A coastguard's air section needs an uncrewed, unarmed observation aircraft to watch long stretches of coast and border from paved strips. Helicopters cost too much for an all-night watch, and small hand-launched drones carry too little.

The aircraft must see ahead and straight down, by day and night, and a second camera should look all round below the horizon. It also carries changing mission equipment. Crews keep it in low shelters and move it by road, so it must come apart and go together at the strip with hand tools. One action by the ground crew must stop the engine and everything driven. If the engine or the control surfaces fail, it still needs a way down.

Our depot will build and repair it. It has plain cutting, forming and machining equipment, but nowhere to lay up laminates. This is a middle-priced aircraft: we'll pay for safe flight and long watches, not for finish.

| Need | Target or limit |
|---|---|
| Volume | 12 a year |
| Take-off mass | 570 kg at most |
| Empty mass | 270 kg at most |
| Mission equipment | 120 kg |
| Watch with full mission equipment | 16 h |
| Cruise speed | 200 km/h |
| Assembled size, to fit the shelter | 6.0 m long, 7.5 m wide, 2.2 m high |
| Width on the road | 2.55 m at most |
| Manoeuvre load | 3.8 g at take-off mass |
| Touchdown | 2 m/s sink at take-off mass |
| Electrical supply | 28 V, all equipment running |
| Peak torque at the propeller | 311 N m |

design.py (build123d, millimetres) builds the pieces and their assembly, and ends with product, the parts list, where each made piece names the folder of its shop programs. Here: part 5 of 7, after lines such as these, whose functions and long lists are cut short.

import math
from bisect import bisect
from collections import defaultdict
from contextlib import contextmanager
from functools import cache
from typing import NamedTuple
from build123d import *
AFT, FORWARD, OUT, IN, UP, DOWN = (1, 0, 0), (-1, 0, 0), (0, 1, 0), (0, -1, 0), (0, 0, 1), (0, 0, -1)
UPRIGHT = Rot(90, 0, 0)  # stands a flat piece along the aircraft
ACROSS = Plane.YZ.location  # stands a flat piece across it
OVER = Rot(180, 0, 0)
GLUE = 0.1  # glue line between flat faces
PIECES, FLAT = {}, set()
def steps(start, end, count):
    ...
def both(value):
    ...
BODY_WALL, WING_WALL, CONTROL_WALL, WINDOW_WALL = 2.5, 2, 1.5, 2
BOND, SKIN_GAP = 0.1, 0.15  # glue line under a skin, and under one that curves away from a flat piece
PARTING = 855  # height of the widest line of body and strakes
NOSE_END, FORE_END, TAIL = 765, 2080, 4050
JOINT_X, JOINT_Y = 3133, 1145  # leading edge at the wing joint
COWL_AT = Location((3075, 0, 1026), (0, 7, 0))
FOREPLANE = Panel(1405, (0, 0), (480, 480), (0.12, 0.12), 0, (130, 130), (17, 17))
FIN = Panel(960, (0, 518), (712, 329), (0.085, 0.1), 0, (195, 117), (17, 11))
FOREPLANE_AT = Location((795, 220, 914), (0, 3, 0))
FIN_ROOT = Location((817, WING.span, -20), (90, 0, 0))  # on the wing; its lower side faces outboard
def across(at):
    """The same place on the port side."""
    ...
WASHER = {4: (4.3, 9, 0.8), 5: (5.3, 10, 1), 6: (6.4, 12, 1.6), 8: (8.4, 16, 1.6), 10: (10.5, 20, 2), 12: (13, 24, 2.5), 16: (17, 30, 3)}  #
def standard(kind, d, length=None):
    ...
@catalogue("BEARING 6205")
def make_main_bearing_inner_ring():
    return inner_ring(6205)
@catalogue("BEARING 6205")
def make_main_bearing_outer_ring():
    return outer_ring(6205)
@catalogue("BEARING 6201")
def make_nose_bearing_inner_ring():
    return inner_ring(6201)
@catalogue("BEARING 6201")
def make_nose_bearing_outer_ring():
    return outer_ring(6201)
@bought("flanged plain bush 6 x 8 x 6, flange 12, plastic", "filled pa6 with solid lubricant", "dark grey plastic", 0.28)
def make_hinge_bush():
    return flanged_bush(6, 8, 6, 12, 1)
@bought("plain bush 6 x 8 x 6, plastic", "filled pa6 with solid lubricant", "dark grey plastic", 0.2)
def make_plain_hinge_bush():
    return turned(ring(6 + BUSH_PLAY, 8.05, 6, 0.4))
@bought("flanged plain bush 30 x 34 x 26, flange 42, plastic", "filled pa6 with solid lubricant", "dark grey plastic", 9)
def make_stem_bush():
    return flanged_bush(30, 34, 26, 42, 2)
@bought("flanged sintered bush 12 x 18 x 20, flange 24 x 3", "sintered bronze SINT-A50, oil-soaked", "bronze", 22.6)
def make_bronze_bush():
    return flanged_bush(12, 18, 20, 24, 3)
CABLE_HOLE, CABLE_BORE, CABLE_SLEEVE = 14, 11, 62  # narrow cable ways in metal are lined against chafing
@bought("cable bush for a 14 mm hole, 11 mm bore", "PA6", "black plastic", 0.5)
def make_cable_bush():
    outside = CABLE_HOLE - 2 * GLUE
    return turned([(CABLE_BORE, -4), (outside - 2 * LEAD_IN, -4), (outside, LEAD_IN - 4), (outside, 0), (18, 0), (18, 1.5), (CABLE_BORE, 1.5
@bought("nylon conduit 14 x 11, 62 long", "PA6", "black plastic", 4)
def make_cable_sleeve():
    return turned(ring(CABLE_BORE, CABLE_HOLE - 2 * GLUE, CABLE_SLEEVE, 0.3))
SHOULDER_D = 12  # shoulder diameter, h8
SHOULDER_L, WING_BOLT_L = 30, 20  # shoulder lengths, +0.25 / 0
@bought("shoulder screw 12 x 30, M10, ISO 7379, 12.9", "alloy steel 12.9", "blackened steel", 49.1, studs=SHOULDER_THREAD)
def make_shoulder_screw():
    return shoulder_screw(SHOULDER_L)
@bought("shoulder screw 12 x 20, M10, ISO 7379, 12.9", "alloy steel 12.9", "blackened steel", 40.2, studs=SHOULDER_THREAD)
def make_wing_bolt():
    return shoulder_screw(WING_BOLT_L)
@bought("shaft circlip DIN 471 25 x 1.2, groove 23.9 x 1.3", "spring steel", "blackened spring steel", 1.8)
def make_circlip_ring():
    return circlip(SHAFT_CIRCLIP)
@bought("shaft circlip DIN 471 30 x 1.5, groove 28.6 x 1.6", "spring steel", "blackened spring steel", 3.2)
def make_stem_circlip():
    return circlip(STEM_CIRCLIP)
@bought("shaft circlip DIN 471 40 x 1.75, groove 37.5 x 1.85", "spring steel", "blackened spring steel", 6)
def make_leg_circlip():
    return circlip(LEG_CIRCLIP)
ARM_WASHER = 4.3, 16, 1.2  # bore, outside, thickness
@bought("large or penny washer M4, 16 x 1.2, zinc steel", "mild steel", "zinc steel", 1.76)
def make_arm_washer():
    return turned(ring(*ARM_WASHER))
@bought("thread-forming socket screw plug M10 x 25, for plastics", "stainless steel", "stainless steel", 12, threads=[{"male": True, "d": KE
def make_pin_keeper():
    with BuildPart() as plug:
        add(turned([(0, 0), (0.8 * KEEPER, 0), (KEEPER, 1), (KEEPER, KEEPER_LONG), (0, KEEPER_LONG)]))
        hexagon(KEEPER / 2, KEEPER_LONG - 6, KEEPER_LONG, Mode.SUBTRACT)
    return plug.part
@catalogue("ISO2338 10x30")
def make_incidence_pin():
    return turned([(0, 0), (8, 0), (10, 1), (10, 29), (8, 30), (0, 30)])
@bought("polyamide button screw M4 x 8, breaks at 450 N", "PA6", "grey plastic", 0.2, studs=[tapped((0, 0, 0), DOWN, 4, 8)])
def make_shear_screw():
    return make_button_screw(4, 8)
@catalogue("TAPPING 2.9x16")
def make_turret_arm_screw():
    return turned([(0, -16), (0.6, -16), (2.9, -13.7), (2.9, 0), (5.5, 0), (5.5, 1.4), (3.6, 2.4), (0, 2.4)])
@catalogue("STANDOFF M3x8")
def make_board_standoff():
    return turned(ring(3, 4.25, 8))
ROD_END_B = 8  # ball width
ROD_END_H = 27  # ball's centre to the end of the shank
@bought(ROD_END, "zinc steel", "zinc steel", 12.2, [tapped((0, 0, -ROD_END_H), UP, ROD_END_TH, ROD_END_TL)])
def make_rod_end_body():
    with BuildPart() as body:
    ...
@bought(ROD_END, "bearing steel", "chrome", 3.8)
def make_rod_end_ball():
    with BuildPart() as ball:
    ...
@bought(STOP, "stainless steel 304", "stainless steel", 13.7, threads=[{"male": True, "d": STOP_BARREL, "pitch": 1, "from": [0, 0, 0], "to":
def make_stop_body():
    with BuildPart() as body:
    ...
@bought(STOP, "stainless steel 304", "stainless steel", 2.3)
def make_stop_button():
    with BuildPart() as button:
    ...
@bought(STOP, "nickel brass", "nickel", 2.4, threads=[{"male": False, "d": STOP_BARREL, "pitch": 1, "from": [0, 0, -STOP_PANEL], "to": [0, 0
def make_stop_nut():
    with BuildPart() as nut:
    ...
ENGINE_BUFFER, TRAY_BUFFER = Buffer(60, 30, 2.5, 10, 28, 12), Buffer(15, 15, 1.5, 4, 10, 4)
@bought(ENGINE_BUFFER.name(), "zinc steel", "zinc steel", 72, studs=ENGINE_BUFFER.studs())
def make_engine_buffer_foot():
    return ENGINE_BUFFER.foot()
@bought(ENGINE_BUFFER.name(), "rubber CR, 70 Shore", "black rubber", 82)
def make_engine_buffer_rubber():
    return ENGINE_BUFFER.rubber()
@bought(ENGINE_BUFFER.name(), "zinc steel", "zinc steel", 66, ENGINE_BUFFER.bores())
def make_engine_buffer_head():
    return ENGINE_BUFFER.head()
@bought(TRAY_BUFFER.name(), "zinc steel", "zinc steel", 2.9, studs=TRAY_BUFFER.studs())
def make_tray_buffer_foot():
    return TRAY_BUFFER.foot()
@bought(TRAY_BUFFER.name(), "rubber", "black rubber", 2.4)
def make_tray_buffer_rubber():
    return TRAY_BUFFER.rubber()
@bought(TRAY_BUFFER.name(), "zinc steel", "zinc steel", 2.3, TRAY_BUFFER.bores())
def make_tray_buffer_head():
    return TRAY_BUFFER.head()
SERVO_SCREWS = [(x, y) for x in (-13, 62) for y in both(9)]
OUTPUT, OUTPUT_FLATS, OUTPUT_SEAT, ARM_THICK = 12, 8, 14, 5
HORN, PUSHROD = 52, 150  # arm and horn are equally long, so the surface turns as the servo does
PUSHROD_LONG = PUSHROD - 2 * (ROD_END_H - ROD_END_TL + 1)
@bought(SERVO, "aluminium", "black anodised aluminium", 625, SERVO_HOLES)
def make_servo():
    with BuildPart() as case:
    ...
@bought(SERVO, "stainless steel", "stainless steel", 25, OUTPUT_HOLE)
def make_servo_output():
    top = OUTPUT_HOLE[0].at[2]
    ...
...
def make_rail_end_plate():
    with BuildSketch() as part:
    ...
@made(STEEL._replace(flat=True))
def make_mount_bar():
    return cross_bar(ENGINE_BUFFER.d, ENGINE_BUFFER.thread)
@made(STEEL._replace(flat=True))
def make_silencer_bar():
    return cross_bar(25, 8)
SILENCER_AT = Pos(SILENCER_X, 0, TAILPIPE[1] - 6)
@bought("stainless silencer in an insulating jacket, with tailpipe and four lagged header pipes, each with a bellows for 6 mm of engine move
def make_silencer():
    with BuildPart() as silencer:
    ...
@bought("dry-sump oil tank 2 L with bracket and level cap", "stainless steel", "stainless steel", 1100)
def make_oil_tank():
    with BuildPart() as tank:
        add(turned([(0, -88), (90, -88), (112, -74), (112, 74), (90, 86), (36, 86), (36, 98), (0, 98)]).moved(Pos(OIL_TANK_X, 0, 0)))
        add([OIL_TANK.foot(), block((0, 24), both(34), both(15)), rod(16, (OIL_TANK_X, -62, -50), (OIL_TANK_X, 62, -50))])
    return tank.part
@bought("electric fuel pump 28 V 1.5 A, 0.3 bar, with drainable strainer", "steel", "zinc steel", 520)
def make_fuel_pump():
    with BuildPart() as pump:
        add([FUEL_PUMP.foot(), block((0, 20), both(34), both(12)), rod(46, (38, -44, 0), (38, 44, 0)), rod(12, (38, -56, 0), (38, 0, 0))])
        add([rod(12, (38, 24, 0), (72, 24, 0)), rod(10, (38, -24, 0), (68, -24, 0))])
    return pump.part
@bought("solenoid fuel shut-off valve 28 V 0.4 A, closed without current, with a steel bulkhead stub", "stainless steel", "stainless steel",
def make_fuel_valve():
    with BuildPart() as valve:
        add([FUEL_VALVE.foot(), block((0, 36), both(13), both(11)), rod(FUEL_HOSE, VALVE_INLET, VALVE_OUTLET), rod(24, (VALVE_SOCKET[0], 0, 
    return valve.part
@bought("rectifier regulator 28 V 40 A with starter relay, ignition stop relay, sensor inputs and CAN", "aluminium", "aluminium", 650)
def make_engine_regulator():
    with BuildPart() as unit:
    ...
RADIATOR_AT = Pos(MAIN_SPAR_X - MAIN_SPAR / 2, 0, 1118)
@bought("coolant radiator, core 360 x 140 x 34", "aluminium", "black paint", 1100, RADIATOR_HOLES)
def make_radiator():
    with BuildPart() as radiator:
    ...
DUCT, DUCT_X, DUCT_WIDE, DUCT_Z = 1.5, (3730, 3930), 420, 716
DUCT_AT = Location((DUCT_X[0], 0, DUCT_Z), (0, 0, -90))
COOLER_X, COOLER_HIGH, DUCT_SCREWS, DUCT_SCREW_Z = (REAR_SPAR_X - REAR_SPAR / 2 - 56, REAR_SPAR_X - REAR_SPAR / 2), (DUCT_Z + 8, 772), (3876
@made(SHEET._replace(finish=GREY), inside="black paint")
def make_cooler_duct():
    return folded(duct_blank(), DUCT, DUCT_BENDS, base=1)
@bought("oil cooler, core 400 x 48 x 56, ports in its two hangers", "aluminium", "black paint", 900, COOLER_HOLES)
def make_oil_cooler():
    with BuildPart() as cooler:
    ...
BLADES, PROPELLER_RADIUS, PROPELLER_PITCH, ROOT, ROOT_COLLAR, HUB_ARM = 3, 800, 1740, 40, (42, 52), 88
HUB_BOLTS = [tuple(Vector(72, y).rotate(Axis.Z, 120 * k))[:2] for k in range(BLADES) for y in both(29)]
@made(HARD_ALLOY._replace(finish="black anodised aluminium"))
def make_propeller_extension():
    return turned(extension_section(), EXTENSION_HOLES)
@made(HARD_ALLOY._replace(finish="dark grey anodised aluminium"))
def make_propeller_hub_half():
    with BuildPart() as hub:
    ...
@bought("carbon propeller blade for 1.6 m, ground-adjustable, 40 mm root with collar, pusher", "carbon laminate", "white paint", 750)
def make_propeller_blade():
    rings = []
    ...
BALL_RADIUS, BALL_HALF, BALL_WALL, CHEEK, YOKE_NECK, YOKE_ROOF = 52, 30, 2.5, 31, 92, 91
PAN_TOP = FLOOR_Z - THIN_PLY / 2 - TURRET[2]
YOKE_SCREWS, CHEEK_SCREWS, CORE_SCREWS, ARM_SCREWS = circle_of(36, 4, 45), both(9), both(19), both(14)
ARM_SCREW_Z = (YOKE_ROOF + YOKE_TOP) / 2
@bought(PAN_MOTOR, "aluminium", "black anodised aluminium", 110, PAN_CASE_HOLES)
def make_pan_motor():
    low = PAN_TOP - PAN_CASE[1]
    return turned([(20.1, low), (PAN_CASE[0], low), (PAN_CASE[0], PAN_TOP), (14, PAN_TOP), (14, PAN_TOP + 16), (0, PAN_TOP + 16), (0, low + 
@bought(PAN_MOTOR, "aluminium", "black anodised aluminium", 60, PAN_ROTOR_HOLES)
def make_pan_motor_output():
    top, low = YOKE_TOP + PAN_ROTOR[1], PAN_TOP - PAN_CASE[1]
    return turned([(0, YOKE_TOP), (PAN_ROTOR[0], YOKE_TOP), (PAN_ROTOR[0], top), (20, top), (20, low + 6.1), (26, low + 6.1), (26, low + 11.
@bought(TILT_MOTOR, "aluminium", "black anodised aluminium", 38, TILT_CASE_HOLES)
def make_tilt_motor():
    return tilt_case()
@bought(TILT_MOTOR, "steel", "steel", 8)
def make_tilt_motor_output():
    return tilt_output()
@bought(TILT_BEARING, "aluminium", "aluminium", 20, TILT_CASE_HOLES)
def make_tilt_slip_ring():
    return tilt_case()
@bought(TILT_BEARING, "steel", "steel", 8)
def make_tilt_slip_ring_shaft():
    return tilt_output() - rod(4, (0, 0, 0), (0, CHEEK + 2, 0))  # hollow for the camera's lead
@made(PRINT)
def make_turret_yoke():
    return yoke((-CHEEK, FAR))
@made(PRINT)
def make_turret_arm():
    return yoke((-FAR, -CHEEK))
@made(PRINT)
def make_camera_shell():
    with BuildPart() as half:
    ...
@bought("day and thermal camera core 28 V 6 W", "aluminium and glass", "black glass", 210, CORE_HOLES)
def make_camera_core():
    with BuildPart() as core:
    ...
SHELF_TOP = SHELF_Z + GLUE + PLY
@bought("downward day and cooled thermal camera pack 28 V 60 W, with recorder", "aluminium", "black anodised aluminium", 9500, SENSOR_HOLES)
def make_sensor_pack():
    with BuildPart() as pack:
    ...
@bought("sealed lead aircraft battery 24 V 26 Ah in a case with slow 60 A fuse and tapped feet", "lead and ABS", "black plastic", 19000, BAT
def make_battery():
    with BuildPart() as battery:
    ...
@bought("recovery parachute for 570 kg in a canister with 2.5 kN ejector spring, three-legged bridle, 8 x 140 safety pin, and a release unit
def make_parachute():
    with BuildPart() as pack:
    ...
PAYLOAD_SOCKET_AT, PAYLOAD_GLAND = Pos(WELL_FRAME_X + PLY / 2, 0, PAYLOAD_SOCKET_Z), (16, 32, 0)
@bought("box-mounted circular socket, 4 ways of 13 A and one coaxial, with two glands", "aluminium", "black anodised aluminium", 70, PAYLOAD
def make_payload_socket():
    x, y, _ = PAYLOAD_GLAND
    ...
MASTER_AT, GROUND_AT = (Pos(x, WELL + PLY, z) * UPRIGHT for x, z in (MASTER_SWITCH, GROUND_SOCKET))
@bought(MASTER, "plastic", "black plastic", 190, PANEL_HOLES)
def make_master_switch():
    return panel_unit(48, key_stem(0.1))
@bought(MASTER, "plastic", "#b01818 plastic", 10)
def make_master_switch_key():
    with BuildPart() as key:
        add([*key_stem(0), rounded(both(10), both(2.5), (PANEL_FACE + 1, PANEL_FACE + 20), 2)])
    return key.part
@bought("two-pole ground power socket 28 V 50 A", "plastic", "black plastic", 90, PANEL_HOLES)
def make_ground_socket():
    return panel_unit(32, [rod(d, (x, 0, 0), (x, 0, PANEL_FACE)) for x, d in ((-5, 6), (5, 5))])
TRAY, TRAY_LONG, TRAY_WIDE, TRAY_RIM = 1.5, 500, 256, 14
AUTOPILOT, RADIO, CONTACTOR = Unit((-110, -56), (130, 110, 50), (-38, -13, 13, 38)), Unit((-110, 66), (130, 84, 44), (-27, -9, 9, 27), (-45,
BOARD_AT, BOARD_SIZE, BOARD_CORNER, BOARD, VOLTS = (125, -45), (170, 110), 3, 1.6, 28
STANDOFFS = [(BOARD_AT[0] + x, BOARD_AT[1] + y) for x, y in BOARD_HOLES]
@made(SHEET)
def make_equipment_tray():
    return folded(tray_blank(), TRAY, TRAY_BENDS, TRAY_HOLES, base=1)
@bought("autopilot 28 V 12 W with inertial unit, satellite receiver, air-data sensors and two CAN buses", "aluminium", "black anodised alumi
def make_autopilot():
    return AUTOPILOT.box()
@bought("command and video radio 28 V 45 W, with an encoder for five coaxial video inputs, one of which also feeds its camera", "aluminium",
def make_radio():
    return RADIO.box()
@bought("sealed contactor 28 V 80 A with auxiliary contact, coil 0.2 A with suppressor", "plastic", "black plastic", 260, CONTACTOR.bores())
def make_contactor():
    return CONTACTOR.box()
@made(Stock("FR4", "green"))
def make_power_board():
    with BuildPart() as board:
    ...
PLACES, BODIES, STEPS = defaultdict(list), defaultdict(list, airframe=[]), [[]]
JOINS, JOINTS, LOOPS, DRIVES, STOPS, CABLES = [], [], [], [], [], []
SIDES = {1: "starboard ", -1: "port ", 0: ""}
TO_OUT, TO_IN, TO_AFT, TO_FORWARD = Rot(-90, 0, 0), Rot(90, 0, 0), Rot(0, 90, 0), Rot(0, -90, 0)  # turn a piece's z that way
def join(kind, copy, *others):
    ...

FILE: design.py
class Mount(NamedTuple):
    """A frame of one body. Everything is given for the starboard side; on side -1 it is mirrored."""
    side: int = 0
    frame: Location = Location()
    body: str = "airframe"

    def named(self, name):
        return SIDES[self.side] + name

    def on(self, frame=Location(), body=None):
        return Mount(self.side, self.frame * frame, self.named(body) if body else self.body)

    def point(self, point=(0, 0, 0)):
        x, y, z = (self.frame * Pos(point)).position
        return [x, -y if self.side < 0 else y, z]

    def route(self, *points):
        return [(self.body, Vector(self.point(point))) for point in points]

    def way(self, way):
        return list((Vector(self.point(way)) - Vector(self.point())).normalized())

    def axis(self, way):
        return [-v if self.side < 0 else v for v in self.way(way)]

    def entry(self, way, travel):
        """How a step comes in: along one way, or by a list of moves from its place outward."""
        if isinstance(way, list):
            return {"path": [list(Vector(self.way(move)) * Vector(move).length) for move in way]}
        return {"from": self.way(way), "travel": travel}

    def put(self, name, at=Location(), way=UP, travel=100, **joins):
        """Places a copy, which comes from that way; without a way it goes in with the copy before."""
        handed = self.named(name.lower()).capitalize()
        name, place = handed if handed in PIECES else name, self.frame * at
        if self.side < 0:
            place = across(place) * OVER if name in FLAT else across(place)
        PLACES[name].append(place)
        copy = f"{name}-{len(PLACES[name])}"
        BODIES[self.body].append(copy)
        if way:
            STEPS[-1].append({"put": [copy], **self.entry(way, travel)})
        else:
            STEPS[-1][-1]["put"].append(copy)
        for kind, others in joins.items():
            join(kind, copy, *([others] if isinstance(others, str) else others))
        return copy

    @contextmanager
    def group(self, name, way, travel=100):
        STEPS.append([])
        yield
        built = STEPS.pop()
        STEPS[-1] += [{"group": self.named(name), "steps": built}, {"put": ["@" + self.named(name)], **self.entry(way, travel)}]

    def screw(self, kind, d, length, at, washer=False, nut=None):
        """A screw whose head bears at a place, with a lock nut at that depth under it."""
        here, lift = self.on(at), WASHER[d][2] if washer else 0
        if washer:
            here.put(standard("Washer", d), travel=5)
        copy = here.put(standard(kind, d, length), Pos(0, 0, lift), travel=length + 2)
        if nut:
            here.put(standard("Lock nut", d), Pos(0, 0, -nut) * OVER, DOWN, length - nut + 2)
        return copy

    def joint(self, name, on, axis, kind="hinge", **more):
        """A joint at this frame's origin, on which its body moves."""
        way = self.axis(axis) if kind == "hinge" else self.way(axis)
        JOINTS.append({"name": self.named(name), "type": kind, "on": on.body, "moves": self.body, "at": self.point(), "axis": way, **more})
        return self.named(name)

    def loop(self, other, point, axis):
        LOOPS.append({"between": [self.body, other.body], "at": self.point(point), "axis": self.axis(axis)})


AIRFRAME, STARBOARD, PORT = Mount(), Mount(1), Mount(-1)
PAIR = STARBOARD, PORT


def drive(joint, by, rated, peak, speed, **more):
    DRIVES.append({"joint": joint, "by": list(by), "rated": rated, "peak": peak, "speed": speed, **more})


def frame_at(x):
    return Pos(x, 0, 0) * ACROSS


def fit_servo(mount, body, wall=BRACKET, turn=Location()):
    """A servo whose face lies on the xy plane of the mount, screwed through a wall."""
    case = mount.put("Servo", way=DOWN, travel=20)
    output = mount._replace(body=body).put("Servo output", turn, None)
    for x, y in SERVO_SCREWS:
        mount.screw("Button screw", 4, 10 if wall == BRACKET else 12, Pos(x, y, wall))
    return case, output


def fit_arm(arm):
    arm.put("Servo arm", Pos(0, 0, OUTPUT_SEAT + ARM_THICK / 2), travel=8)
    arm.put("Arm washer", Pos(0, 0, OUTPUT_SEAT + ARM_THICK), travel=5)
    arm.screw("Button screw", 4, 10, Pos(0, 0, OUTPUT_SEAT + ARM_THICK + ARM_WASHER[2]))


def surface_servo(hinge, name):
    """The servo on a hinge rib, with its arm."""
    mount = hinge.on(Pos(-PUSHROD, BRACKET / 2, 0) * UPRIGHT)
    servo = fit_servo(mount, hinge.named(f"{name} servo"))
    fit_arm(mount.on(body=f"{name} servo"))
    return servo


def link_surface(hinge, name, servo, travel):
    """The pushrod from arm to horn, and the joints of that parallelogram."""
    shim = WASHER[5][2]
    line = Pos(0, -(HORN_THICK + ROD_END_B) / 2 - shim, -HORN)
    surface, arm, pushrod = hinge.on(body=name), hinge.on(Pos(-PUSHROD, 0, 0), f"{name} servo"), hinge.on(Pos(-PUSHROD, 0, 0) * line, f"{name} rod")
    with pushrod.group(f"{name} linkage", DOWN, 40):
        pushrod.put("Pushrod", Pos((PUSHROD + PUSHROD_LONG) / 2, 0, 0) * TO_AFT)
        for x, turn, way, ball in ((0, TO_FORWARD, FORWARD, arm), (PUSHROD, TO_AFT, AFT, surface)):
            end = Pos(x, 0, 0) * turn
            pushrod.put(standard("Thin nut", 5), end * Pos(0, 0, -ROD_END_H) * OVER, way, 16)
            pushrod.put("Rod end body", end, way, 14)
            pushrod._replace(body=ball.body).put("Rod end ball", end, None)
    for body, turn, head in ((arm, TO_IN, shim + ARM_THICK), (surface, TO_OUT, 0)):
        body.put(standard("Washer", 5), line * turn * Pos(0, 0, ROD_END_B / 2), DOWN, 15)
        body.screw("Button screw", 5, 25, line * TO_IN * Pos(0, 0, ROD_END_B / 2 + head), nut=ARM_THICK + shim + ROD_END_B)
    drive(surface.joint(name, hinge, OUT, range=list(both(travel))), servo, 10, 30, 120)
    arm.joint(f"{name} servo", hinge, OUT)
    pushrod.joint(f"{name} rod", arm, OUT)
    pushrod.loop(surface, (PUSHROD, 0, 0), OUT)


def control_bay(surface, name, start, length, skins, ribs, located=0):
    """Two skins closed over their ribs, with a flanged bush in the end that is located and a plain one in the other; returns the ribs."""
    ends = start + HINGE_GAP / 2, start + HINGE_GAP / 2 + length
    with surface.group(name, OUT, LONG_TUBE):
        lower = surface.put(skins[0][0], skins[0][1])
        stands = steps(ends[0] + THIN_PLY / 2, ends[1] - THIN_PLY / 2, len(ribs) - 1)
        ribs = [surface.put(rib_name, rib_at(y), UP, 40, glue=lower) for rib_name, y in zip(ribs, stands)]
        surface.put(skins[1][0], skins[1][1], UP, 40, glue=[lower, *ribs])
        for k, (turn, way, end_rib) in enumerate(((TO_IN, IN, ribs[0]), (TO_OUT, OUT, ribs[-1]))):
            bush, sunk = ("Hinge bush", 0) if k == located else ("Plain hinge bush", THIN_PLY)
            surface.put(bush, Pos(0, ends[k], 0) * turn * Pos(0, 0, -sunk), way, 8, press=end_rib)
    return ribs


def control_surface(hinge, name, bays, plates):
    """Bays threaded on a tube; plates names the horn or joiner in front of each."""
    surface = hinge.on(body=name)
    tube_name, tube_from = ("Flap tube", -HORN_THICK / 2) if len(bays) == 1 else ("Long control tube", -0.2 if plates[0] else HINGE_GAP / 2 + GLUE)
    with surface.group(f"{name} panel", AFT, 60):
        spine = surface.put(tube_name, Pos(CONTROL_TUBE[1], tube_from, 0) * TO_OUT)
        before = []
        for k, (start, bay, plate_name) in enumerate(zip(stations(*bays), bays, plates)):
            if plate_name:
                before = [surface.put(plate_name, rib_at(start), OUT, LONG_TUBE, glue=[spine, *before])]
            skin, middle = "Long control skin" if bay == LONG_BAY else "Short control skin", Pos(0, start + (HINGE_GAP + bay) / 2, 0)
            ribs = control_bay(surface, f"{name} bay {k + 1}", start, bay, [(skin, middle * OVER), (skin, middle)], ["Control rib"] * (3 if bay == LONG_BAY else 2), int(k < len(bays) - 1))
            join("glue", spine, *ribs)
            join("glue", ribs[0], *before)
            before = ribs[-1:]


def lugs(mount, places, skin, gap=SKIN_GAP, wall=BODY_WALL, name="Hatch lug"):
    """Glues lugs under a skin's edge; a curved skin needs more glue than a flat one."""
    for at in places:
        mount.on(at).put(name, Pos(0, 0, -wall - gap - LUG / 2), DOWN, 6, glue=skin)


def lug_screws(mount, places, length=8):
    for at in places:
        mount.screw("Button screw", 4, length, at * Pos(-LUG_EYE, 0, BOND))


def close_servo_bay(mount, name):
    mount.put(f"{name.capitalize()} hatch", travel=10)
    lug_screws(mount, servo_lugs(name))


def fit_aerial(mount, name, at, thread, wall):
    here = mount.on(at)
    copy = here.put(name, Pos(0, 0, BOND), travel=14)
    here.put(standard("Thin nut", thread), Pos(0, 0, -wall - SKIN_GAP) * OVER, DOWN, 12)
    return copy


# ---------------------------------------------------------------- body
def fit_turret():
    base = AIRFRAME.on(Pos(TURRET))
    pan, tilt = base.on(body="turret"), base.on(body="camera")
    with base.group("camera turret", DOWN, 200):
        pan_motor = base.put("Pan motor"), pan.put("Pan motor output", way=None)
        pan.put("Turret yoke", way=DOWN, travel=20)
        for x, y in YOKE_SCREWS:
            pan.screw("Cap screw", 3, 12, Pos(x, y, YOKE_ROOF + 4.5) * OVER)
        tilt_motor = pan.put("Tilt motor", way=IN, travel=25), tilt.put("Tilt motor output", way=None)
        for x in CHEEK_SCREWS:
            pan.screw("Button screw", 3, 8, Pos(x, BALL_RADIUS - 6, 0) * TO_OUT)
        with tilt.group("camera ball", IN, 80):
            tilt.put("Camera core")
            for turn, way in ((Location(), OUT), (OVER, IN)):
                tilt.put("Camera shell", turn, way, 30)
                for x in CORE_SCREWS:
                    tilt.screw("Button screw", 3, 8, turn * Pos(x, BALL_HALF - 4, 0) * TO_OUT)
        pan.put("Tilt slip ring", OVER, IN, 20)
        tilt.put("Tilt slip ring shaft", OVER, None)
        pan.put("Turret arm", way=IN, travel=20)
        for x in CHEEK_SCREWS:
            pan.screw("Button screw", 3, 8, Pos(x, 6 - BALL_RADIUS, 0) * TO_IN)
        for x in ARM_SCREWS:
            pan.put("Turret arm screw", Pos(x, 15 - BALL_RADIUS, ARM_SCREW_Z) * TO_IN, IN, 25)
    for x, y in PAN_SCREWS:
        base.screw("Button screw", 4, 12, Pos(x, y, PAN_TOP + THIN_PLY))
    drive(pan.joint("camera pan", base, UP), pan_motor, 0.6, 1.2, 90)
    drive(tilt.joint("camera tilt", pan, OUT, range=[-100, 10]), tilt_motor, 0.25, 0.5, 90)


def build_forebody():
    """Returns the frames that the skins are glued to."""
    bulkhead = AIRFRAME.put("Tank bulkhead", frame_at(FORE_END))
    floor = AIRFRAME.put("Parachute floor", Pos(0, 0, FLOOR_Z), FORWARD, 30, glue=bulkhead)
    well = AIRFRAME.put("Well frame", frame_at(WELL_FRAME_X), FORWARD, 30, glue=floor)
    keels = [mount.put("Keel wall", rib_at(KEEL_Y), FORWARD, 30, glue=well) for mount in PAIR]
    frames = [AIRFRAME.put(name, frame_at(x), UP, 450, glue=keels) for name, x in (("Nose frame", NOSE_FRAME_X), ("Hatch frame", HATCH_FRAME_X))] + [well, bulkhead]
    longerons = [mount.put("Longeron", Pos(0, 0, PARTING), OUT, 60, glue=frames) for mount in PAIR]
    for mount, keel in zip(PAIR, keels):
        hard_point = mount.put("Trunnion plate", TRUNNION_AT * rib_at(WELL + PLY + GLUE + GEAR_PLATE / 2), OUT, 20, glue=keel)
        mount.put("Bronze bush", TRUNNION_AT * Pos(0, WELL, 0) * TO_IN, IN, 25, press=hard_point)
        for name, (x, z), thick in (("Brace shaft plate", BRACE_PIVOT, BRACE_PLATE), ("Cross shaft plate", ACTUATOR_PIVOT, SHAFT_PLATE)):
            mount.put(name, Pos(x, WELL + PLY + GLUE + thick / 2, z) * UPRIGHT, OUT, 20, glue=keel)
    AIRFRAME.put("Nose shelf", Pos(0, 0, SHELF_TOP - PLY / 2), UP, 20, glue=keels)
    fit_turret()
    for mount in PAIR:
        (top, foot), x = BULKHEAD_BOLTS, ANCHOR_X + ANCHOR / 2
        mount.put("Parachute anchor", Pos(x, *foot) * ACROSS * Rot(0, 0, heading(foot, top)), UP, 60, glue=bulkhead)
    switch, key = AIRFRAME.on(MASTER_AT), AIRFRAME.on(MASTER_AT, "master switch")
    pair = [switch.put("Master switch", way=DOWN, travel=40), key.put("Master switch key", way=None)]
    key.joint("master switch", switch, UP, range=[0, 90], holds_by=pair)
    AIRFRAME.on(GROUND_AT).put("Ground socket", way=DOWN, travel=20)
    for at in (MASTER_AT, GROUND_AT):
        for x in PANEL_SCREWS:
            AIRFRAME.screw("Button screw", 5, 20, at * Pos(x, 0, PLY), washer=True)
    AIRFRAME.put("Payload socket", PAYLOAD_SOCKET_AT, AFT, 20)
    for y in PAYLOAD_SOCKET_SCREWS:
        AIRFRAME.screw("Button screw", 4, 16, PAYLOAD_SOCKET_AT * Pos(-PLY, y, 0) * TO_FORWARD)
    return frames + longerons, keels, floor


def tank_pad(x, way, frame):
    return AIRFRAME.put("Tank pad", Pos(x + way[0] * TANK_PAD / 2, 0, 890) * ACROSS, way, 20, glue=frame)


def fit_wall_unit(mount, name, unit, x):
    mount.put(name, Pos(x, unit.y, unit.z), AFT, 50)
    for y, z in unit.screws():
        mount.screw("Button screw", 6, 10, Pos(x + UNIT_FOOT, y, z) * TO_AFT)


def fit_longerons(name, k, feet, frames):
    """Lays the upper (0) or lower (1) pair in the frames' notches, and screws their feet to the bulkhead and the main spar."""
    beam, copies = (UPPER_BEAM, LOWER_BEAM)[k], []
    for mount in PAIR:
        with mount.group(f"{name.lower()} unit", (0, 0, beam.side), 120):
            copies.append(mount.put(name, rib_at(beam.y)))
            for at, (x, z) in zip(feet, foot_bolts(feet)):
                side = 1 if at.position.Y > beam.y else -1
                mount.put("Longeron foot", at, (0, side, 0), 20, glue=copies[-1])
                mount.screw("Button screw", 8, 25, Pos(x, beam.y - side * beam.thick / 2, z) * (TO_IN if side > 0 else TO_OUT))
        join("glue", copies[-1], *frames)
        mount.screw("Button screw", 8, 30, Pos(FORE_END + THICK_PLY / 2, *BULKHEAD_BOLTS[k]) * TO_AFT, washer=True)
        mount.screw("Button screw", 8, 20, Pos(FIREWALL_X, *SPAR_BOLTS[k]) * TO_AFT)
    return copies


def build_engine_bay():
    """The centre spars with the engine's frame between them."""
    front, rear = MAIN_SPAR_X - MAIN_SPAR / 2, REAR_SPAR_X - REAR_SPAR / 2
    spar = AIRFRAME.put("Main spar", frame_at(MAIN_SPAR_X))
    AIRFRAME.put("Firewall", frame_at(front + MAIN_SPAR + FIREWALL / 2), AFT, 20, glue=spar)
    pad = spar
    for k in range(REAR_PADS):
        pad = tank_pad(front - k * TANK_PAD, FORWARD, pad)
    for name, unit in FIREWALL_UNITS.items():
        fit_wall_unit(AIRFRAME, name, unit, FIREWALL_X)
    for mount in PAIR:
        fit_wall_unit(mount, "Brake unit", BRAKE_UNIT, front + MAIN_SPAR)
        mount.put("Frame nut plate", Pos(front - FRAME_NUT / 2, RAIL_Y, RAIL_Z) * ACROSS, FORWARD, 10, glue=spar)
    with AIRFRAME.group("engine frame", AFT, 100):  # TIG welded in a jig
        rails = [mount.put("Engine rail", Pos(RAIL_X[0], RAIL_Y, RAIL_Z)) for mount in PAIR[:1]]
        places = [("Mount bar", ENGINE_AT.position.X + x) for x in FOOT_X] + [("Silencer bar", SILENCER_X)]
        bars = [AIRFRAME.put(name, Pos(x, 0, BAR_TOP - MOUNT_BAR / 2), weld=rails) for name, x in places]
        rails.append(PORT.put("Engine rail", Pos(RAIL_X[0], RAIL_Y, RAIL_Z), DOWN, weld=bars))
        for mount, rail in zip(PAIR, rails):
            for x, way in zip(RAIL_X, (FORWARD, AFT)):
                mount.put("Rail end plate", Pos(x + way[0] * END_PLATE / 2, RAIL_Y, RAIL_Z) * ACROSS, way, 20, weld=rail)
    for y, z in FRAME_HOLES:
        AIRFRAME.screw("Button screw", 8, 20, Pos(RAIL_X[0], y, z) * TO_AFT)
    for x in FOOT_X:
        for y in both(FOOT_Y):
            fit_buffer(AIRFRAME.on(Pos(ENGINE_AT.position.X + x, y, BAR_TOP)), "Engine buffer", "Lock nut", ENGINE_BUFFER.thread, MOUNT_BAR)
    AIRFRAME.put("Silencer", SILENCER_AT, DOWN, 250)
    for y in both(FOOT_Y):
        AIRFRAME.screw("Button screw", 8, 16, Pos(SILENCER_X, y, BAR_TOP))
    ribs = [[mount.put(name, rib_at(y), AFT, 20, glue=spar) for name, y in (("Engine bay rib", BAY_RIB_Y), ("Strake rib", STRAKE_RIB_Y))] for mount in PAIR]
    shields = [mount.put("Side shield", rib_at(SHIELD_Y), AFT, 20, glue=own[0]) for mount, own in zip(PAIR, ribs)]
    rear_spar = AIRFRAME.put("Rear spar", frame_at(REAR_SPAR_X), AFT, 140, glue=ribs[0] + ribs[1])
    for y, z in FRAME_HOLES:
        AIRFRAME.screw("Button screw", 8, 20, Pos(RAIL_X[1], y, z) * TO_FORWARD, nut=END_PLATE + REAR_SPAR)
    servo = fit_servo(AIRFRAME.on(THROTTLE_AT), "throttle arm", BAY_WALL, THROTTLE_TURN)
    throttle = AIRFRAME.on(THROTTLE_AT * THROTTLE_TURN, "throttle arm")
    fit_arm(throttle)
    drive(throttle.joint("throttle", AIRFRAME, UP, range=[-30, 30]), servo, 10, 30, 120)
    AIRFRAME.on(CABLE_STOP_AT).put("Front cleat", travel=10)
    AIRFRAME.screw("Button screw", 5, 20, CABLE_STOP_AT * Pos(CLEAT_FOOT, 0, -BAY_WALL) * OVER, washer=True, nut=BAY_WALL + CLEAT)
    for mount in PAIR:
        for name, cleats, length, nut in (("Front cleat", FRONT_CLEATS, 10, None), ("Rear cleat", REAR_CLEATS, 16, CLEAT + REAR_SPAR)):
            for at, _ in cleats:
                mount.on(at).put(name, travel=10)
                mount.screw("Button screw", 5, length, at * Pos(CLEAT_FOOT, 0, CLEAT), nut=nut)
    AIRFRAME.put("Fire tray", FIRE_TRAY_AT, DOWN, 120, glue=shields)
    return [spar, rear_spar], ribs


def fit_buffer(mount, name, nut, thread, wall):
    mount.put(f"{name} foot", travel=30)
    mount.put(f"{name} rubber", way=None)
    mount.put(f"{name} head", way=None)
    mount.put(standard(nut, thread), Pos(0, 0, -wall) * OVER, DOWN, 25)


def fit_tank(name, k):
    tank = AIRFRAME.put(name)
    for fitting, at in (("Link elbow", LINKS[k]), ("Vent elbow", VENTS[k])):
        AIRFRAME.on(at).put(fitting, travel=20, weld=tank)
    return tank


def fit_ring(name, x, thick, collar, way, travel):
    """A frame with a foam collar on each face, pushed along its tank."""
    with AIRFRAME.group(f"{name.lower()} unit", way, travel):
        frame = AIRFRAME.put(name, frame_at(x))
        for face, side in zip(faces_of(x, thick), (FORWARD, AFT)):
            AIRFRAME.put(collar, frame_at(face + side[0] * TANK_COLLAR / 2), side, 20, glue=frame)
    return frame


def build_aft_body(bulkhead):
    """Returns the frames from front to rear, what else each side's four skins are glued to, the strips under the spine, and the front tank."""
    tank_pad(FORE_END + THICK_PLY / 2, AFT, bulkhead)
    with AIRFRAME.group("front tank", AFT, 100):
        tank = fit_tank("Front tank", 0)
        AIRFRAME.on(SUMP_AT).put("Fuel sump", travel=340, weld=tank)
        rings = [fit_ring(name, x, THIN_PLY, "Front tank collar", FORWARD, x - FORE_END + 20) for name, x in zip(("Middle tank ring", "Front tank ring"), TANK_RING_X[::-1])]
    with AIRFRAME.group("gear frame", AFT, 100):
        front = AIRFRAME.put("Front gear frame", frame_at(GEAR_FRAME_X[0]))
        for way in (FORWARD, AFT):
            tank_pad(GEAR_FRAME_X[0] + way[0] * GEAR_FRAME / 2, way, front)
        saddles = [mount.put("Gear saddle", Pos(AXLE_X, SADDLE_Y, 0) * UPRIGHT, AFT, 20, glue=front) for mount in PAIR]
    with AIRFRAME.group("rear tank", AFT, 220):
        fit_tank("Rear tank", 1)
        rear = fit_ring("Rear gear frame", GEAR_FRAME_X[1], THICK_PLY, "Rear tank collar", AFT, 460)
        ring_copy = fit_ring("Rear tank ring", REAR_RING_X, THIN_PLY, "Rear tank collar", AFT, 230)
    join("glue", rear, *saddles)
    with AIRFRAME.group("engine bay", AFT, 100):
        spars, ribs = build_engine_bay()
    frames = [bulkhead, *rings[::-1], front, rear, ring_copy]
    former = AIRFRAME.put("Belly former", frame_at(GEAR_FRAME_X[1]), DOWN, 80)
    spine, keel = AIRFRAME.put("Spine strip", UPRIGHT, UP, 40, glue=frames[3:]), AIRFRAME.put("Keel strip", UPRIGHT, DOWN, 40, glue=frames[:4] + [former])
    channels, skins = [], []
    for mount, own in zip(PAIR, ribs):
        channels.append(mount.put("Channel strip", rib_at(CHANNEL_Y), UP, 40, glue=frames[:3]))
        edge = mount.put("Strake strip", Pos(0, 0, PARTING), OUT, 60, glue=frames[:5])
        own.append(mount.put("Joint rib", rib_at(JOINT_Y - JOINT_RIB / 2), OUT, 20, glue=[*spars, ring_copy]))
        mount.put("Wing socket", Pos(JOINT_X + WING_PLUG[0], JOINT_Y, on_wing(0, 0, WING_PLUG[1]).Z) * TO_OUT, IN, 20, glue=own[-1])
        waist, quarter = frames[:5] + [edge], frames[4:] + spars + own + [edge]
        skins.append((waist + [keel], quarter + [keel, former], waist + [channels[-1], spine], quarter + [spine]))
    return frames, former, skins, channels, tank


def fit_wheel(axle, name, wheel, tyre_name, size):
    """Two hub halves that close on the tyre over a pilot ring, with a bearing in each; the axle's z is its axis."""
    body = axle.on(body=name)
    halves = [body.put(f"{size} wheel half", OVER)]
    tyre = body.put(tyre_name, travel=120)
    body.put(f"{size} pilot ring", Pos(0, 0, -wheel.pilot_ring()[-1][1] / 2), travel=90)
    axle.put(f"{size} bearing spacer", Pos(0, 0, -wheel.gap() / 2), travel=90)
    halves.append(body.put(f"{size} wheel half", travel=60))
    join("press", tyre, *halves)  # the tube's air presses the beads on the rims; the tube is part of the tyre
    for half, turn, way in zip(halves, (OVER, Location()), (DOWN, UP)):
        seat_at = turn * Pos(0, 0, wheel.gap() / 2)
        body.put(f"{size} bearing outer ring", seat_at, way, 40, press=half)
        axle.put(f"{size} bearing inner ring", seat_at, None)
    body.joint(name, axle, UP)
    return body, tyre


def fit_nose_leg():
    """The leg goes down through the well from above, before the deck is laid."""
    leg, steer = AIRFRAME.on(TRUNNION_AT, "nose leg"), AIRFRAME.on(TRUNNION_AT, "nose steering")
    with leg.group("nose leg unit", [(0, 0, 60), (12, 0, 0), (0, 0, 740)]):
        tube_copy = leg.put("Nose leg")
        leg.put("Brace collar", Pos(0, 0, BRACE_Z), UP, 150, clamp=tube_copy)
        leg.screw("Cap screw", 6, 20, Pos(EAR_X, EAR / 2, BRACE_Z) * TO_OUT)
        leg.put("Trunnion block", travel=60, press=tube_copy)
        leg.put("Leg circlip", Pos(0, 0, BLOCK_HIGH / 2), UP, 20, snap=tube_copy)
        leg.put("Stem bush", Pos(0, 0, LEG_TOP), UP, 30, press=tube_copy)
        leg.put("Stem bush", Pos(0, 0, LEG_FOOT) * OVER, DOWN, 30, press=tube_copy)
        stem = steer.put("Steering stem", way=DOWN, travel=420)
        steer.put("Stem circlip", Pos(0, 0, STEM_GROOVE), UP, 20, snap=stem)
        for y in both(SPACER_Y):
            leg.put("Steering post", Pos(0, y, BLOCK_HIGH / 2), travel=10)
        with leg.group("steering drive", UP, 30):
            leg.put("Steering servo plate", Pos(0, 0, STEERING_Z - STEERING_PLATE / 2))
            servo = leg.put("Steering servo", travel=30), steer.put("Steering servo output", way=None)
            for x, y in STEERING_SCREWS:
                leg.screw("Button screw", 6, 16, Pos(x, y, STEERING_Z - STEERING_PLATE) * OVER)
        for y in both(SPACER_Y):
            leg.screw("Cap screw", 6, 40, Pos(0, y, STEERING_Z))
    for side, turn in ((1, TO_OUT), (-1, TO_IN)):
        leg.put("Shoulder screw", Pos(0, side * (WELL + PLY + GEAR_PLATE + PLAY - SHOULDER_L), 0) * turn, (0, side, 0), 48)
    drive(steer.joint("nose steering", leg, UP, range=[-25, 25]), servo, 50, 100, 60)
    return leg, steer, tube_copy


def fit_crank(crank):
    """The shaft is pushed through walls, spacers and crank from the side, and a circlip goes on each end."""
    here, sides = crank._replace(body=AIRFRAME.body), ((1, TO_OUT), (-1, TO_IN))
    copy = crank.put("Brace crank", UPRIGHT, [(90, 0, 0), (0, 0, 340)])
    for side, turn in sides:
        here.put("Brace shaft spacer", Pos(0, side * SPACER_FROM, 0) * turn, UP, 200)
    shaft = here.put("Brace shaft", TO_OUT, OUT, 205)
    for side, turn in sides:
        here.put("Circlip ring", Pos(0, side * BRACE_GROOVE, 0) * turn, (0, side, 0), 10, snap=shaft)
    return copy


def fit_actuator(housing, ram):
    """It turns on a shaft across the well, held in the middle by two spacers."""
    here, sides = AIRFRAME.on(Pos(ACTUATOR_PIVOT[0], 0, ACTUATOR_PIVOT[1])), ((1, TO_OUT), (-1, TO_IN))
    with here.group("actuator shaft", [(37, 0, 15), (0, 0, 300)]):
        here.put("Cross shaft", TO_OUT)
        actuator = housing.put("Actuator housing", way=OUT, travel=100), ram.put("Actuator rod", way=None)
        for side, turn in sides:
            here.put("Cross shaft spacer", Pos(0, side * SPACER_FROM, 0) * turn, (0, side, 0), 80)
    for side, turn in sides:
        here.screw("Cap screw", 10, 30, Pos(0, side * (WELL + PLY + GLUE + SHAFT_PLATE), 0) * turn)
    return actuator


def fit_brace(leg):
    crank, links = AIRFRAME.on(Pos(BRACE_PIVOT[0], 0, BRACE_PIVOT[1]), "brace crank"), AIRFRAME.on(along(KNEE, BRACE_FOOT), "brace link")
    housing, ram = (AIRFRAME.on(along(ACTUATOR_PIVOT, ARM_PIN), body) for body in ("gear actuator", "gear actuator rod"))
    bush = TO_OUT * Pos(0, 0, -FORKED / 2)
    toe = fit_crank(crank)
    ram.put("Pivot bush", Pos(ACTUATOR_LONG, 0, 0) * bush, OUT, 12)
    actuator = fit_actuator(housing, ram)
    ram.screw("Cap screw", 6, 30, Pos(ACTUATOR_LONG, 10, 0) * TO_OUT, nut=20)
    bushes = [links.put("Pivot bush", Pos(x, 0, 0) * bush, OUT, 12) for x in LINK_PINS]
    for side in both(1):
        links.put("Brace link", rib_at(side * (FORKED + LINK) / 2), (0, side, 0), 10)
    for x in LINK_PINS:
        links.screw("Cap screw", 6, 30, Pos(x, FORKED / 2 + LINK, 0) * TO_OUT, nut=FORKED + 2 * LINK)
    leg.joint("nose leg", AIRFRAME, IN)
    crank.joint("brace crank", AIRFRAME, OUT)
    links.joint("brace link", crank, OUT)
    links.loop(leg, (LINK_LONG, 0, 0), OUT)
    housing.joint("gear actuator", AIRFRAME, OUT)
    stroke = ram.joint("gear actuator rod", housing, FORWARD, "slide", range=[0, gear_stroke()])  # swings the leg 90 degrees aft
    drive(stroke, actuator, 1500, 2000, 12, brake=True)  # the self-locking screw is the brake
    STOPS.append({"joint": stroke, "at": 0, "between": [toe, bushes[1]]})
    ram.loop(crank, (ACTUATOR_LONG, 0, 0), OUT)


def fit_nose_wheel(leg, steer, tube_copy):
    """Camera, damper, fork and wheel go on from below."""
    collar = leg.on(Location((0, 0, CAMERA_Z), (0, 0, 180)))
    collar.put("Camera collar", way=DOWN, travel=260, clamp=tube_copy)
    collar.screw("Cap screw", 6, 20, Pos(EAR_X, EAR / 2, 0) * TO_OUT)
    camera = collar.put("Taxi camera", way=AFT, travel=30)
    collar.screw("Cap screw", 10, 25, Pos(LUG_X, LUG_THICK / 2 + 6, 0) * TO_OUT)
    collar.put("Landing lamp", Pos(TAXI_CAMERA_HOLES[1].at), DOWN, 12, glue=camera)  # screwed in, aimed, then set with thread lock
    steer.put("Stem collar", Pos(0, 0, DAMPER_TOP[1]), DOWN, 160)
    steer.screw("Cap screw", 6, 55, Pos(0, STEM_COLLAR / 2, DAMPER_TOP[1]) * TO_OUT, nut=STEM_COLLAR)
    with steer.group("knuckle", DOWN, 50):
        knuckle = steer.put("Fork knuckle", Pos(0, 0, FORK_Z) * UPRIGHT)
        for side, turn in ((1, TO_OUT), (-1, TO_IN)):
            steer.put("Bronze bush", Pos(0, side * KNUCKLE_WIDE / 2, FORK_Z) * turn, (0, side, 0), 22, press=knuckle)
    steer.screw("Cap screw", 6, 55, Pos(-KNUCKLE / 2, 0, FORK_Z + KNUCKLE_BOLT) * TO_FORWARD, nut=KNUCKLE)
    damper, piston = (steer.on(along(DAMPER_TOP, DAMPER_FOOT), body) for body in ("damper", "damper rod"))
    damper.put("Pivot bush", TO_OUT * Pos(0, 0, -FORKED / 2), OUT, 12)
    pair = damper.put("Damper body", way=AFT, travel=40), piston.put("Damper rod", way=None)
    damper.screw("Cap screw", 6, 30, Pos(0, 10, 0) * TO_OUT, nut=20)
    fork = steer.on(Pos(0, 0, FORK_Z), "nose fork")
    pivot, axle, foot = (fork.on(Pos(x, 0, z) * TO_OUT) for x, z in ((0, 0), FORK_AXLE, FORK_DAMPER))

    def spindle(mount, spacer=None, start=0):
        mount.put("Fork spindle", travel=90)
        for turn, way in ((Location(), UP), (OVER, DOWN)) if spacer else ():
            mount.put(spacer, turn * Pos(0, 0, start), way, 25)

    spindle(pivot)
    spindle(foot, "Damper spacer", DAMPER_EYE)
    fork.put("Fork plate", rib_at(FORK_HALF + FORK / 2), OUT, 20)
    for mount in (pivot, foot):
        mount.screw("Button screw", 8, 20, Pos(0, 0, FORK_HALF + FORK))
    with axle.group("nose wheel unit", DOWN, 100):
        wheel, tyre = fit_wheel(axle, "nose wheel", NOSE_WHEEL, "Nose tyre", "Nose")
        for x, y in NOSE_WHEEL.bolts():
            wheel.screw("Cap screw", 5, 25, Pos(x, y, NOSE_WHEEL.floor), nut=2 * NOSE_WHEEL.floor)
        spindle(axle, "Fork spacer", NOSE_WHEEL.half)
    axle.screw("Button screw", 8, 20, Pos(0, 0, FORK_HALF + FORK))
    fork.put("Fork plate", rib_at(-FORK_HALF - FORK / 2), IN, 20)
    for mount in (pivot, foot, axle):
        mount.screw("Button screw", 8, 20, OVER * Pos(0, 0, FORK_HALF + FORK))
    fork.joint("nose fork", steer, IN, range=[0, FORK_TRAVEL], holds_by=list(pair))
    STOPS.extend({"joint": "nose fork", "at": at, "between": list(pair)} for at in (0, FORK_TRAVEL))
    damper.joint("damper", steer, OUT)
    piston.joint("damper rod", damper, FORWARD, "slide", range=[0, DAMPER_STROKE])
    piston.loop(fork, (DAMPER_LONG, 0, 0), OUT)
    return tyre


def fit_main_gear():
    with AIRFRAME.group("arch", DOWN, 100):
        arch = AIRFRAME.put("Main arch", ARCH_AT)
        for mount in PAIR:
            for z, way in ((PAD / 2, UP), (-ARCH - PAD / 2, DOWN)):
                mount.put("Arch pad", ARCH_AT * Pos(0, SADDLE_Y, z), way, 20, glue=arch)
    tyres = []
    for mount in PAIR:
        under_arch = Pos(AXLE_X, SADDLE_Y, ARCH_TOP - ARCH)
        mount.put("Arch clamp", under_arch * Pos(0, 0, -PAD - CLAMP / 2), DOWN, 20)
        for x in CLAMP_BOLTS:
            mount.screw("Cap screw", 10, 65, under_arch * Pos(x, 0, -PAD - CLAMP) * OVER)
        axle = mount.on(WHEEL_AT)
        axle.put("Torque plate", Pos(0, 0, LEG_FACE + TORQUE_PLATE / 2), travel=20)
        axle.put("Main axle", travel=20)
        for x, y in AXLE_BOLTS:
            axle.screw("Cap screw", 6, 40, Pos(x, y, LEG_FACE - ARCH) * OVER)  # class 12.9
        with axle.group("main wheel unit", UP, 160):
            wheel, tyre = fit_wheel(axle, "wheel", MAIN_WHEEL, "Main tyre", "Main")
            wheel.put("Disc carrier", Pos(0, 0, DISC_Z + DISC_THICK / 2), DOWN, 45)
            for x, y in MAIN_WHEEL.bolts():
                wheel.screw("Cap screw", 6, 35, Pos(x, y, MAIN_WHEEL.floor))
            wheel.put("Brake disc", Pos(0, 0, DISC_Z), DOWN, 20)
            for x, y in DISC_SCREWS:
                wheel.screw("Button screw", 6, 20, Pos(x, y, DISC_Z - DISC_THICK / 2) * OVER)
        axle.put(standard("Washer", 16), Pos(0, 0, MAIN_WHEEL.half), travel=30)
        axle.put(standard("Lock nut", 16), Pos(0, 0, MAIN_WHEEL.half + WASHER[16][2]), travel=30)
        axle.put("Brake calliper", way=AFT, travel=110)
        for x, y in CALLIPER_SCREWS:
            axle.screw("Cap screw", 6, 12, Pos(x, y, LEG_FACE) * OVER)
        tyres.append([wheel.body, tyre])
    return tyres

def fit_engine():
    AIRFRAME.put("Radiator", RADIATOR_AT, FORWARD, 30)
    for y, z in RADIATOR_SCREWS:
        AIRFRAME.screw("Button screw", 6, 16, Pos(MAIN_SPAR_X + MAIN_SPAR / 2, y, z) * TO_AFT)
    with AIRFRAME.group("oil cooler duct", DOWN, 120):
        AIRFRAME.put("Oil cooler")
        AIRFRAME.put("Cooler duct", DUCT_AT, DOWN, 80)
        for mount in PAIR:
            for x in DUCT_SCREWS:
                mount.screw("Button screw", 4, 8, Pos(x, DUCT_WIDE / 2, DUCT_SCREW_Z) * TO_OUT)
    for mount in PAIR:
        mount.screw("Button screw", 6, 12, Pos(REAR_SPAR_X + REAR_SPAR / 2, COOLER_POST, COOLER_SCREW_Z) * TO_AFT)
    hub = AIRFRAME.on(PROPELLER_AT, "propeller")
    flange = Pos(0, 0, -HUB_HALF - EXTENSION)
    engine = AIRFRAME.put("Engine", ENGINE_AT, UP, 300), hub.put("Engine shaft", flange, None)
    for x in FOOT_X:
        for y in both(FOOT_Y):
            AIRFRAME.screw("Hex bolt", 10, 25, ENGINE_AT * Pos(x, y, FOOT_Z + FOOT), washer=True)
    cowl = AIRFRAME.on(COWL_AT)
    with cowl.group("cowl with louvres", UP, 400):
        skin = cowl.put("Cowl")
        for mount in PAIR:
            mount.on(COWL_AT * LOUVRE_AT).put("Cowl louvre", Pos(0, 0, -LOUVRE_SUNK), travel=20, glue=skin)
    for mount in PAIR:
        for _, spot in FRONT_CLEATS + REAR_CLEATS:
            mount.screw("Button screw", 4, 8, COWL_AT * spot)
    hub.put("Propeller extension", flange, travel=20)
    with hub.group("propeller unit", UP, 60):
        halves = [hub.put("Propeller hub half", OVER)]
        blades = [hub.put("Propeller blade", Rot(0, 0, 360 * k / BLADES), travel=30) for k in range(BLADES)]
        halves.append(hub.put("Propeller hub half", travel=30))
        join("clamp", halves[1], *blades)  # the two halves together are the clamp
        for x, y in HUB_BOLTS:
            hub.screw("Cap screw", 6, 70, Pos(x, y, HUB_HALF), nut=2 * HUB_HALF)
    for x, y in FLANGE_BOLTS:
        hub.screw("Cap screw", 8, 110, Pos(x, y, HUB_HALF))
    drive(hub.joint("propeller", AIRFRAME, UP), engine, 294, 311, 2390 * 6)


def fit_equipment():
    tray = AIRFRAME.on(TRAY_AT)
    with tray.group("equipment", UP, 160):
        sheet = tray.put("Equipment tray", Rot(0, 0, -90))
        for x, y in STANDOFFS:
            tray.put("Board standoff", Pos(x, y, 0), DOWN, 10, press=sheet)
        tray.put("Power board", Pos(*BOARD_AT, 8), travel=20)
        for x, y in STANDOFFS:
            tray.screw("Button screw", 3, 8, Pos(x, y, 8 + BOARD))
        for name, unit in (("Autopilot", AUTOPILOT), ("Radio", RADIO), ("Contactor", CONTACTOR)):
            tray.put(name, Pos(*unit.at, TRAY), travel=20)
            for x, y in unit.screws():
                tray.screw("Button screw", 4, 8, Pos(x, y, 0) * OVER)
    for x, y in TRAY_FEET:
        tray.screw("Button screw", 4, 5, Pos(x, y, TRAY))


def fit_nose():
    AIRFRAME.put("Sensor pack", way=DOWN, travel=200)
    for mount in PAIR:
        for x, z in SENSOR_SCREWS:
            mount.screw("Button screw", 6, 20, Pos(x, WELL + PLY, z) * TO_OUT, washer=True)
    AIRFRAME.put("Battery")
    for x, y in BATTERY_SCREWS:
        AIRFRAME.screw("Button screw", 6, 20, Pos(x, y, SHELF_TOP - PLY) * OVER, washer=True)
    with AIRFRAME.group("nose cone", FORWARD, 520):
        halves = [STARBOARD.put("Nose half")]
        halves.append(PORT.put("Nose half", way=OUT, glue=halves))
        window = AIRFRAME.on(WINDOW_AT).put("Chin window", way=DOWN, travel=70, glue=halves)
        for name, at in zip(("Thermal pane", "Day pane"), PANES_AT):
            AIRFRAME.on(WINDOW_AT * at).put(name, Pos(0, 0, -PANE_THICK), travel=10, glue=window)
        pylon = AIRFRAME.put("Boom pylon", PYLON_AT, glue=halves)
        AIRFRAME.put("Nose camera", way=OUT, travel=30)
        for x, z in NOSE_CAMERA_SCREWS:
            AIRFRAME.screw("Button screw", 4, 30, Pos(x, -PYLON_HALF, z) * TO_IN)
        boom = AIRFRAME.on(BOOM_AT)
        tube_copy = boom.put("Boom", travel=110, glue=pylon)
        boom.put("Air data probe", Pos(0, 0, BOOM_LONG), travel=35, glue=tube_copy)
        fit_aerial(AIRFRAME, "Rod aerial", ROD_AERIAL_AT, 4, BODY_WALL)
        join("glue", fit_aerial(AIRFRAME, "Navigation aerial", PUCK_AT, 8, BODY_WALL), *halves)  # bedded in sealant
    for mount in PAIR:
        lug_screws(mount, NOSE_LUGS)


# ---------------------------------------------------------------- wings, fins and foreplanes
def rear_strips(hinge, hinges, lower):
    return [hinge.put("Long rear strip" if b - a > LONG_BAY else "Short rear strip", Pos(STRIP_X, (a + b) / 2, 0), UP, 40, glue=lower) for a, b in zip(hinges, hinges[1:])]


def hang_pin(head, name, bracket, length):
    """The mount's z points out of the bracket on which the head bears."""
    head.put(name, Pos(0, 0, BRACKET / 2) * OVER, travel=length + 20, glue=bracket)  # retaining compound keeps it from turning in the brackets


def keep_pin(head, travel):
    head.put("Pin keeper", Pos(0, 0, KEEPER_AT), travel=travel)


def build_fin(fin):
    """Returns its skins."""
    hinge = fin.on(FIN_HINGE_AT)
    outer = fin.put("Outer fin skin")
    spar = fin.put("Fin spar", FIN_SPAR_AT, travel=40, glue=outer)
    ribs = [fin.put(name, rib_at(y), travel=40, glue=outer) for name, y in (("Fin rib", FIN_RIB_Y), ("Fin top rib", FIN.span - RIB_PLY / 2))]
    ribs.append(fin.put("Fin root rib", rib_at(ROOT_RIB_Y), IN, 20, glue=[outer, spar]))
    with hinge.group("rudder servo unit", UP, 90):
        brackets = [hinge.put("Rudder servo rib", UPRIGHT)]
        servo = surface_servo(hinge, "rudder")
    brackets.append(hinge.put("Upper fin hinge rib", rib_at(FIN_HINGES[1]), travel=40))
    join("glue", outer, *brackets)
    with fin.group("inner fin skin unit", UP, 220):
        inner = fin.put("Inner fin skin", glue=[outer, spar, *ribs, *brackets])
        lugs(fin, servo_lugs("rudder"), inner, BOND, WING_WALL, "Servo hatch lug")
    for name in ("Front fin cover", "Rear fin cover"):
        fin.put(name, way=DOWN, travel=10, glue=outer)
    rudder = hinge.on(body="rudder")
    left, right = ("Left rudder skin", "Right rudder skin")[:: fin.side]
    with rudder.group("rudder panel", AFT, 60):
        spine = rudder.put("Rudder tube", Pos(RUDDER_TUBE[1], -HORN_THICK / 2, 0) * TO_OUT)
        horn = rudder.put("Rudder horn", UPRIGHT, IN, 10, glue=spine)
        ends = control_bay(rudder, "rudder bay", 0, RUDDER_BAY, [(right, OVER), (left, Location())], ["Lower rudder rib", "Upper rudder rib"])
        top = rudder.put("Rudder joiner", rib_at(FIN_HINGES[1]), OUT, 10, glue=[spine, ends[1]])
        join("glue", ends[0], spine, horn)
        join("glue", ends[1], spine)
        rudder.put("Rudder foot", way=IN, travel=10, glue=horn)
    head = Pos(0, FIN_HINGES[1], 0) * TO_OUT
    hang_pin(hinge.on(head), "Rudder hinge pin", brackets[1], FIN_HINGES[-1])
    rudder.put("Rudder tip", way=OUT, travel=10, glue=top)
    keep_pin(rudder.on(head), 50)
    link_surface(hinge, "rudder", servo, 25)
    return [outer, inner]


def build_wing(wing):
    hinge = wing.on(WING_HINGE_AT)
    with wing.group("wing", OUT, 320):
        lower = wing.put("Lower wing skin")
        join("glue", fit_aerial(wing, "Position lamp", LAMP_AT, 4, WING_WALL - BOND), lower)  # bedded in sealant
        with wing.group("forked spar", UP, 130):
            spar = wing.put("Wing spar", WING_SPAR_AT)
            doubler = wing.put("Spar doubler", DOUBLER_AT, FORWARD, 30, glue=spar)
            for x, z in DOUBLER_BOLTS:
                wing.screw("Button screw", 6, 20, WING_LEGS[1] * Pos(x, z, -SPAR - GLUE) * OVER, nut=2 * SPAR + GLUE)
        join("glue", lower, spar, doubler)
        root = wing.put("Wing root rib", rib_at(ROOT_RIB_Y), IN, 310, glue=[lower, spar, doubler])
        wing.put("Wing nut plate", Pos(DOUBLER_X - NUT_PLATE / 2, 0, sum(TONGUE) / 2) * ACROSS, FORWARD, 20, glue=doubler)
        names = ["Inner nose rib", "Middle nose rib", "Outer nose rib", "Inner wing rib", "Outer wing rib"]
        ribs = [wing.put(name, rib_at(y), glue=lower) for name, y in zip(names, (*WING_NOSE_RIBS, *WING_RIBS))]
        for x, z in INCIDENCE_PINS:
            boss = wing.put("Pin plate", Pos(x, ROOT_RIB + GLUE + PIN_PLATE / 2, z) * UPRIGHT, OUT, 10, glue=root)
            wing.put("Incidence pin", Pos(x, -15, z) * TO_OUT, IN, 18, glue=[root, boss])
        wing.put("Wing plug", Pos(WING_PLUG[0], 0, WING_PLUG[1]) * TO_OUT, OUT, 25, glue=root)
        brackets, servos = [], []
        for along_hinge, name in zip(WING_HINGES, ("flap", "aileron")):
            here = hinge.on(Pos(0, along_hinge, 0))
            with here.group(f"{name} servo unit", UP, 120):
                brackets.append(here.put(f"{name.capitalize()} servo rib", UPRIGHT))
                servos.append(surface_servo(here, name))
        brackets += [hinge.put(name, rib_at(y)) for name, y in zip(("Outer hinge rib", "Tip hinge rib"), WING_HINGES[2:])]
        join("glue", lower, *brackets)
        hinge.on(Pos(TIP_WAY[0], WING_HINGES[3] - BRACKET / 2, TIP_WAY[1]) * TO_IN).put("Cable bush", travel=8, glue=brackets[-1])
        strips = rear_strips(hinge, WING_HINGES, lower)
        box, outward = wing.on(BOX_AT), tuple(BOX_AT.x_axis.direction)
        tube_copy = box.put("Torque tube", way=AFT, travel=BOX_LONG, glue=[spar, *ribs[3:], *brackets])
        box.put("Fin nut plate", Pos(BOX_BOLTS[0][0], BOX_WALL + (BOX_NUT - BOX[1]) / 2, 0) * UPRIGHT, AFT, 35, glue=tube_copy)
        for way in BOX_HOLES[len(BOX_BOLTS):]:
            box.put("Cable sleeve", Pos(way.at[0], 0, -BOX[0] / 2), UP, CABLE_SLEEVE, glue=tube_copy)
        with wing.group("fin", outward, 220):
            fin_skins = build_fin(wing.on(FIN_ROOT))
        for point in TIP_BOLT_POINTS:
            wing.put(standard("Lock nut", 8), Pos(point) * Pos(2 * SPAR, 0, 0) * TO_AFT, UP, 40)
            wing.screw("Cap screw", 8, 25, Pos(point) * TO_FORWARD)
        for at in BOX_BOLTS:
            box.screw("Cap screw", 6, 16, Pos(at) * Pos(0, -ROOT_RIB, 0) * TO_IN)
        wing.on(FIN_ROOT).put("Fin skid", UPRIGHT, IN, 20, glue=fin_skins)
        with wing.group("upper wing skin unit", UP, 100):
            upper = wing.put("Upper wing skin", glue=[lower, spar, doubler, root, *ribs, *brackets, *strips])
            fit_aerial(wing, "Wing aerial", AERIAL_AT, 8, WING_WALL + SKIN_GAP)
            lugs(wing, servo_lugs("flap") + servo_lugs("aileron"), upper, BOND / 2, WING_WALL, "Servo hatch lug")
        aileron = hinge.on(Pos(0, WING_HINGES[1], 0))
        control_surface(hinge, "flap", [LONG_BAY], ["Control horn"])
        control_surface(aileron, "aileron", [LONG_BAY, SHORT_BAY], ["Control horn", "Control joiner"])
        aileron.put(standard("Washer", PIN), Pos(0, -BRACKET / 2, 0) * TO_IN, UP, 30)
        hinge.put("Wing root edge", way=AFT, travel=40, glue=[lower, upper])
        hinge.put("Wing tip edge", way=UP, travel=40, glue=brackets[-1])
        hang_pin(hinge.on(TO_IN), "Wing hinge pin", brackets[0], WING_HINGES[-1] + 30)
        keep_pin(hinge.on(TO_IN), 35)
        for k, (here, name) in enumerate(((hinge, "flap"), (aileron, "aileron"))):
            link_surface(here, name, servos[k], 20)
            wing.on(fairing_at(k)).put(f"{name.capitalize()} fairing", travel=50, glue=lower)
            close_servo_bay(wing, name)
        close_servo_bay(wing.on(FIN_ROOT), "rudder")
    for y in WING_BOLTS:
        for name, lift in ((standard("Washer", SHOULDER_D), 0), ("Wing bolt", WASHER[SHOULDER_D][2] - WING_BOLT_L)):  # its ground shoulder is in double shear
            wing.put(name, Pos(WING_SPAR_X + SPAR + lift, y, sum(TONGUE) / 2) * TO_AFT, [(100, 0, 0), (0, 0, -150)])  # through the bolt hatch


def build_foreplane(plane):
    hinge = plane.on(FOREPLANE_HINGE_AT)
    middle = hinge.on(Pos(0, FOREPLANE_HINGES[1], 0))
    with plane.group("foreplane", OUT, 300):
        start = Pos(TUBE_X, TUBE_FROM - FOREPLANE_AT.position.Y, 0) * TO_OUT
        spar = plane.put("Foreplane spar", start)
        plane.put("Foreplane spar liner", start, IN, SPAR_LINER_LONG + 5, glue=spar)
        ribs, brackets = [], []
        hinges = [FOREPLANE_HINGE_AT.position.Y + y for y in FOREPLANE_HINGES]
        for y in sorted([*FOREPLANE_RIBS, *hinges]):
            (brackets if y in hinges else ribs).append(plane.put("Foreplane hinge rib" if y in hinges else "Foreplane rib", (Pos(FOREPLANE_HINGE_AT.position.X, 0, 0) if y in hinges else Location()) * rib_at(y), OUT, FOREPLANE.span + 5 - y, glue=spar))
        plane.put("Foreplane pin", Pos(SOCKET_X, sum(FOREPLANE_PIN_Y) / 2, 0) * TO_OUT, IN, 100, glue=[ribs[0], brackets[0]])
        for y, bracket in zip(hinges[:2], brackets):
            plane.on(Pos(LOOM_X, y - BRACKET / 2, 0) * TO_IN).put("Cable bush", travel=8, glue=bracket)
        servo = surface_servo(middle, "elevator")
        lower = plane.put("Lower foreplane skin", way=DOWN, glue=ribs + brackets)
        strips = rear_strips(hinge, FOREPLANE_HINGES, lower)
        with plane.group("upper foreplane skin unit", UP, 100):
            upper = plane.put("Upper foreplane skin", glue=[lower, *ribs, *brackets, *strips])
            lugs(plane, servo_lugs("elevator"), upper, BOND, WING_WALL, "Servo hatch lug")
        control_surface(hinge, "elevator", [LONG_BAY, SHORT_BAY], [None, "Control horn"])
        hinge.put("Foreplane root edge", way=AFT, travel=40, glue=brackets[0])
        hang_pin(hinge.on(TO_IN), "Elevator hinge pin", brackets[0], FOREPLANE_HINGES[-1] + 110)
        keep_pin(hinge.on(TO_IN), 115)
        front = plane.put("Foreplane tip front", Pos(0, FOREPLANE.span, 0), OUT, 20, glue=[lower, upper])
        plane.put("Foreplane tip rear", Pos(0, FOREPLANE.span, 0), OUT, 20, glue=[lower, upper, front])
        link_surface(middle, "elevator", servo, 20)
        close_servo_bay(plane, "elevator")
    plane.screw("Cap screw", 6, 16, Pos(TUBE_X - SLEEVE / 2, LOCK_Y - FOREPLANE_AT.position.Y, 0) * TO_FORWARD)  # draws the spar against its sleeve; reached with the nose cone off


def close_hatch(mount, name, hatch, length=8):
    mount.put(name, way=(0, 0, hatch.side), travel=30)
    lug_screws(mount, lug_places(hatch), length)
